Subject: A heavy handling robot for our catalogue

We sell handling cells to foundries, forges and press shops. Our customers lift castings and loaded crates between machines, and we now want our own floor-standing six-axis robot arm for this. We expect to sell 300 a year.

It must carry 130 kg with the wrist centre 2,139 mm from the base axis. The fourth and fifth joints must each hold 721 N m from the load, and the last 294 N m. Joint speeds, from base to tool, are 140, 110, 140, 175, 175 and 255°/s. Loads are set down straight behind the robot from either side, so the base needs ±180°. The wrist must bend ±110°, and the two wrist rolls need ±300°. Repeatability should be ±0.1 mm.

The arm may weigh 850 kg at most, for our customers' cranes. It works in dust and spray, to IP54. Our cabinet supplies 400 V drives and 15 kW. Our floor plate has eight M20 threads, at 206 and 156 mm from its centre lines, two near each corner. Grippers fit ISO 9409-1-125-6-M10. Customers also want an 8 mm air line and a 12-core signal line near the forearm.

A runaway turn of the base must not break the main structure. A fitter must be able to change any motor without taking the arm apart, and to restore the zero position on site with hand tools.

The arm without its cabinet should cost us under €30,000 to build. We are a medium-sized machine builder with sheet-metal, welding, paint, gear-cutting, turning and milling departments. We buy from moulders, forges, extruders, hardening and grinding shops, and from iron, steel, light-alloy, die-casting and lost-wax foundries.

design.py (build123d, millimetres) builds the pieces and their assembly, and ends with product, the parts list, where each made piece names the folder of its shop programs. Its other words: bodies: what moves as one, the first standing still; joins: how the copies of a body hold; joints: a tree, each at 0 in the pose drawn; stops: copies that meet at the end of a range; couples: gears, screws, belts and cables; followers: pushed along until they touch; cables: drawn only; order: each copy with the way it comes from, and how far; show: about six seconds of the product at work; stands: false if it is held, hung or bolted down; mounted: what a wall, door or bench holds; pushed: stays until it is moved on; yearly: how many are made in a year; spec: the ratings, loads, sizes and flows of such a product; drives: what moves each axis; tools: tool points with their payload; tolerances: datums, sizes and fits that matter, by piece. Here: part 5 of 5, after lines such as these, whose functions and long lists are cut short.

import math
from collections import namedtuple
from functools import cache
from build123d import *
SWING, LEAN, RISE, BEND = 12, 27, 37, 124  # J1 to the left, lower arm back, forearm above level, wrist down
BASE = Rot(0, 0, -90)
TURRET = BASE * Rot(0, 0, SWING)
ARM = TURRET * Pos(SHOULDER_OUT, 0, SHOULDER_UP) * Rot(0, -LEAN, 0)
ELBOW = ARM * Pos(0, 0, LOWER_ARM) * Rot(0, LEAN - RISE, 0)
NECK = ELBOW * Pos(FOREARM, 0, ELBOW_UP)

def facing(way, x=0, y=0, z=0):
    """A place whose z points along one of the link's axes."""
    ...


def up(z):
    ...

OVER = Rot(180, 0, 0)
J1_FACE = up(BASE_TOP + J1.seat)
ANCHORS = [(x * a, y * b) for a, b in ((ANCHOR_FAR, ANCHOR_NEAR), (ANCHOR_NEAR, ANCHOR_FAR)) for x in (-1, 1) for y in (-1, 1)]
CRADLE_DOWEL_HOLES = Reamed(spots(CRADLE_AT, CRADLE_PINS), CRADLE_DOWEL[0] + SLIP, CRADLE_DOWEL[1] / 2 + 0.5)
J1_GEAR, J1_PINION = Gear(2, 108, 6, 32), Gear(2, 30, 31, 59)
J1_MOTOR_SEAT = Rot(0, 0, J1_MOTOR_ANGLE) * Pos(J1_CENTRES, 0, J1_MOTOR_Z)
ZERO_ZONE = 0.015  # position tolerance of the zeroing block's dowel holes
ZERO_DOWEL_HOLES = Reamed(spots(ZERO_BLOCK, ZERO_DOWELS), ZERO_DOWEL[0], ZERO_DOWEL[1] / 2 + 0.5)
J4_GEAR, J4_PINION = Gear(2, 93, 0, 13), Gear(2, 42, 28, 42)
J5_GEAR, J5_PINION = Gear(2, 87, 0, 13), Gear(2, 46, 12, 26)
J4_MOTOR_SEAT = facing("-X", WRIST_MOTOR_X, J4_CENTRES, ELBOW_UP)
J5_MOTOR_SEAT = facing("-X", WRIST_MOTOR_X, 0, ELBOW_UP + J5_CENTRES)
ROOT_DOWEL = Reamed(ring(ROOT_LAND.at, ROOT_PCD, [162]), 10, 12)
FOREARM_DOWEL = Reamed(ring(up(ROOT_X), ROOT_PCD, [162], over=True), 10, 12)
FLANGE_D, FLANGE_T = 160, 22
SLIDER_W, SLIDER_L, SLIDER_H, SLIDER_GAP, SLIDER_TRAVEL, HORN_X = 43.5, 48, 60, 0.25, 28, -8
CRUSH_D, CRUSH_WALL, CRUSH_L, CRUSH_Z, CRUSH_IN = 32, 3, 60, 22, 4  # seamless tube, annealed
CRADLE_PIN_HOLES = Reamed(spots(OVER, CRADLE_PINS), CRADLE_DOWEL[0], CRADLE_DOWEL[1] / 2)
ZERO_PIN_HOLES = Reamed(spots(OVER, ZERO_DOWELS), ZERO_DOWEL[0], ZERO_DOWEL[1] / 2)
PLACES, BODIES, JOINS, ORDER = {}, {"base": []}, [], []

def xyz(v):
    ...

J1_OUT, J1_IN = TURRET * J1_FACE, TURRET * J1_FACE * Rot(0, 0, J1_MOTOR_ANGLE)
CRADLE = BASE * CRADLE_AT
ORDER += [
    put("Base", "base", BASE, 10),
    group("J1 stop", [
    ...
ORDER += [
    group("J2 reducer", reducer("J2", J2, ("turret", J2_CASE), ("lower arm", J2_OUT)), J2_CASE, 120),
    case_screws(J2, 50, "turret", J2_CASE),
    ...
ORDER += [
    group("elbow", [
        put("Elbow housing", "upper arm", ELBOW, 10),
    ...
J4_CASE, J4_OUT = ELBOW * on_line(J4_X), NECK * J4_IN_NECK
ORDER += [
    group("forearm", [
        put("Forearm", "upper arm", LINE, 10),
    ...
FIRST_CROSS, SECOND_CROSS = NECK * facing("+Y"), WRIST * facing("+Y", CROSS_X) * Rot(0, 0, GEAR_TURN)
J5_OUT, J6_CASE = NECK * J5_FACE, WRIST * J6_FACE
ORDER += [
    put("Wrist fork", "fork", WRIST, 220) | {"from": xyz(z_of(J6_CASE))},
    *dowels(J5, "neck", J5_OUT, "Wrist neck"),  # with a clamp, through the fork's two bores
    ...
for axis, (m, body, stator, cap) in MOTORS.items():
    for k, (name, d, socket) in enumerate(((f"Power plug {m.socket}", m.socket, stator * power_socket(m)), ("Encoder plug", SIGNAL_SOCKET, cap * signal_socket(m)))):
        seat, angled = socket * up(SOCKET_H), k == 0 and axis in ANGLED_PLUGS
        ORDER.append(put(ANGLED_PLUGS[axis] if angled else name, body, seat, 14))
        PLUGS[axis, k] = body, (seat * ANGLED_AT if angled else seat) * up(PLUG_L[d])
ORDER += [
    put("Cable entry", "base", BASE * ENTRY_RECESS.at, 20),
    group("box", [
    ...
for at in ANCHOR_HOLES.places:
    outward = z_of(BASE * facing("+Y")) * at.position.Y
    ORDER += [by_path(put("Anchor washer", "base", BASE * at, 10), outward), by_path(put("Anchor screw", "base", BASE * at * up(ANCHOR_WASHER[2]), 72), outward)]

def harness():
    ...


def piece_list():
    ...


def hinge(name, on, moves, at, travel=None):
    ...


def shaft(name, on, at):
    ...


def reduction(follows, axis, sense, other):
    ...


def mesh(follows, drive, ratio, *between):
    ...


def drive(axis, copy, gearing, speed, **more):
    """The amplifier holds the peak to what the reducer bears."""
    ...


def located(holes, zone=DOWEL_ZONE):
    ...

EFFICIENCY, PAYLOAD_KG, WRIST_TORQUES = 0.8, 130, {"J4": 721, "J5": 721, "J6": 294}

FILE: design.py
J1_STAGE, J4_STAGE, J5_STAGE = J1_GEAR.teeth / J1_PINION.teeth, J4_GEAR.teeth / J4_PINION.teeth, J5_GEAR.teeth / J5_PINION.teeth
ACROSS = facing("+Y")

product = {
    "name": "Six-axis handling robot, 130 kg",
    "yearly": 300,
    "pieces": piece_list(),
    "bodies": BODIES,
    "joins": JOINS,
    "joints": [
        hinge("J1", "base", "turret", BASE * J1_FACE, [-180 - SWING, 180 - SWING]),
        hinge("J2", "turret", "lower arm", ARM * ACROSS, [LEAN - 90, LEAN + 155]),
        hinge("J3", "lower arm", "upper arm", ELBOW * ACROSS, [RISE - LEAN - 130, RISE - LEAN + 75]),
        hinge("J4", "upper arm", "neck", J4_CASE, [-360, 360]),
        hinge("J5", "neck", "fork", NECK * ACROSS, [-125 - BEND, 125 - BEND]),
        hinge("J6", "fork", "flange", J6_CASE, [-360, 360]),
        hinge("J1 stop", "base", "stop slider", CRADLE * ACROSS * Pos(0, -CRUSH_Z), [-SLIDER_TRAVEL, SLIDER_TRAVEL]) | {"type": "slide"},
        shaft("J1 input", "turret", J1_OUT),
        shaft("J1 rotor", "turret", TURRET * J1_MOTOR_SEAT),
        shaft("J2 rotor", "turret", ARM * ACROSS),
        shaft("J3 rotor", "upper arm", ELBOW * ACROSS),
        shaft("J4 tube", "upper arm", J4_CASE),
        shaft("J4 rotor", "upper arm", ELBOW * J4_MOTOR_SEAT * OVER),
        shaft("J5 input", "neck", J5_OUT),
        shaft("J5 tube", "neck", J4_CASE),
        shaft("J5 rotor", "upper arm", ELBOW * J5_MOTOR_SEAT * OVER),
        shaft("J6 input", "fork", J6_CASE),
        shaft("second cross shaft", "fork", SECOND_CROSS),
        shaft("first cross shaft", "neck", FIRST_CROSS),
        shaft("J6 rotor", "neck", J4_CASE),  # the rod runs in the J5 tube and the rotor in its motor on the elbow; the turn is counted from the neck
    ],
    "stops": [{"joint": "J1 stop", "at": side * SLIDER_TRAVEL, "between": [f"Crush tube-{k + 1}", "Stop cradle-1"]} for k, side in enumerate((1, -1))],
    "followers": [{"joint": "J1 stop", "between": ["Stop slider-1", "Stop dog-1"], "pushed": True}],
    # The wrist is coupled: the J5 motor also turns with J4, and the J6 motor with J4 and J5, and the controller adds those turns.
    "couples": [
        reduction("J1 input", "J1", 1, "output"),
        mesh("J1 rotor", "J1 input", -J1_STAGE, "J1 pinion-1", "Centre gear-1"),
        reduction("J2 rotor", "J2", 1, "output"),
        reduction("J3 rotor", "J3", -1, "output"),
        reduction("J4 tube", "J4", 1, "output"),
        mesh("J4 rotor", "J4 tube", -J4_STAGE, "J4 pinion-1", "J4 gear-1"),
        reduction("J5 input", "J5", -1, "case"),
        mesh("J5 tube", "J5 input", -1, "Mitre gear 26-1", "Mitre gear 26-2"),
        mesh("J5 rotor", "J5 tube", -J5_STAGE, "J5 pinion-1", "J5 gear-1"),
        reduction("J6 input", "J6", 1, "output"),
        mesh("second cross shaft", "J6 input", -1, "Mitre gear 18-3", "Mitre gear 18-4"),
        mesh("first cross shaft", "second cross shaft", -1, "Cheek gear-1", "Cheek gear-2"),
        mesh("J6 rotor", "first cross shaft", 1, "Mitre gear 18-1", "Mitre gear 18-2"),
    ],
    # With the payload at the wrist's full moment and the arm stretched, gravity takes under 90% of each rated torque.
    # The zeroing holes line up with J1 75 degrees to the right, the lower arm upright, the forearm 45 above level, J4 and J6 at 0, and J5 90 down.
    "drives": [
        drive("J1", 1, J1_STAGE, 140),
        drive("J2", 1, 1, 110),
        drive("J3", 2, 1, 140),
        drive("J4", 1, J4_STAGE, 175),
        drive("J5", 2, J5_STAGE, 175) | {"with": "J4"},
        drive("J6", 3, 1, 255) | {"with": "J4"},  # and with J5
    ],
    "tools": [{"on": "Tool flange-1", "at": xyz((J6_CASE * up(FLANGE_T)).position), "payload_kg": PAYLOAD_KG}],
    # Supply, all from the control cabinet through the two keyed sockets of the base:
    #   Drives: 3 x 400 V (by a transformer on 200 V mains) behind a 32 A breaker, rectified to a 565 V bus behind two contactors in series.
    #   Six servo amplifiers, each of which trips on its motor's current and thermistor. The motors sum to 15.8 kW; the controller caps what they draw at 15 kW.
    #   Brakes: 24 V, 8 A, one fused safety output an axis, 1.0 to 1.5 A each. Encoders: 5 V, 1.5 A, from the amplifiers.
    #   Encoder backup: 3.6 V, 0.6 mA, from the cell on the battery board through its fuse and diode, by the red lead to the signal socket.
    #   User's lines: 24 V, 2 A on 12 cores, and air at 10 bar in an 8 mm tube, both up to the bracket on the elbow.
    # Each motor has a power cable from the power socket (3 phases, earth, brake pair),
    # and a shielded 7 mm cable from the signal socket (5 V, data, backup, thermistor) to an M17 plug:
    #   J1, J3: 16 A rated, 39 A peak, 330 V of back-EMF at 4690 rpm; 50 A amplifiers and M40 plugs; 13 mm cables, 4 x 4 + 2 x 0.75 mm2
    #   J2: 27 A rated, 49 A at the reducer's limit, 346 V at 4420 rpm; 75 A amplifier, M40 plug; 19 mm cable, 4 x 10 + 2 x 0.75 mm2
    #   J4, J5, J6: 6 A rated, 10 A at the reducers' limit, 328 V at 3420 rpm; 15 A amplifiers and M23 plugs; 10 mm cables, 4 x 1.5 + 2 x 0.75 mm2
    #   The cores are insulated for 90 C. Six circuits in one tube at 40 C bear 18 A on 4 mm2, 31 A on 10 mm2 and 10 A on 1.5 mm2.
    # The stop buttons on cabinet and pendant open both contactors and the brake outputs, on two channels; the brakes fall in.
    # A speed monitor apart from the amplifiers reads J1's speed on its motor cable, and does the same just above 140 degrees a second.
    # The green lead earths box and base by a screw of its own; the screw on the connector plate takes the floor's earth lead.
    # Both lie on toothed washers. Screws whose threads pass through the box's walls are set with thread sealant
    # The arm has no fan and no other sensor.
    "cables": harness(),
    "order": ORDER,
    "show": [
        {"move": {"J1": -50, "J2": 62, "J3": 20, "J5": -79}, "seconds": 1.3},
        {"move": {"J2": 35, "J3": 5, "J5": -37}, "seconds": 0.8},
        {"move": {"J1": 55, "J4": 90, "J5": -124, "J6": 180}, "seconds": 1.4},
        {"move": {"J2": 66, "J3": 14, "J4": 0, "J5": -77, "J6": 360}, "seconds": 1.2},
        {"move": {"J1": 0, "J2": 0, "J3": 0, "J5": 0, "J6": 0}, "seconds": 1.6},
    ],
    "stands": False,
    "mounted": ["Base-1", *(f"Anchor screw-{k + 1}" for k in range(len(ANCHORS)))],
    "tolerances": {
        "Base": located(CRADLE_DOWEL_HOLES),
        "Stop cradle": located(CRADLE_PIN_HOLES),
        "Turret": located(ZERO_DOWEL_HOLES, ZERO_ZONE),
        "Zeroing block": located(ZERO_PIN_HOLES, ZERO_ZONE),
        "Elbow housing": located(ROOT_DOWEL),
        "Forearm": located(FOREARM_DOWEL),
    },
    "spec": {
        "grams": 770000,
        "volts": 400,
        "watts": 15000,
        "ip": 54,
        "mates": [["Tool flange-1", "PCD 125"]],
        "loads": [{"on": "Tool flange-1", "newtons": round(9.81 * PAYLOAD_KG), "way": [0, 0, -1]}, *({"joint": axis, "newton_metres": torque} for axis, torque in WRIST_TORQUES.items())],
    },
}
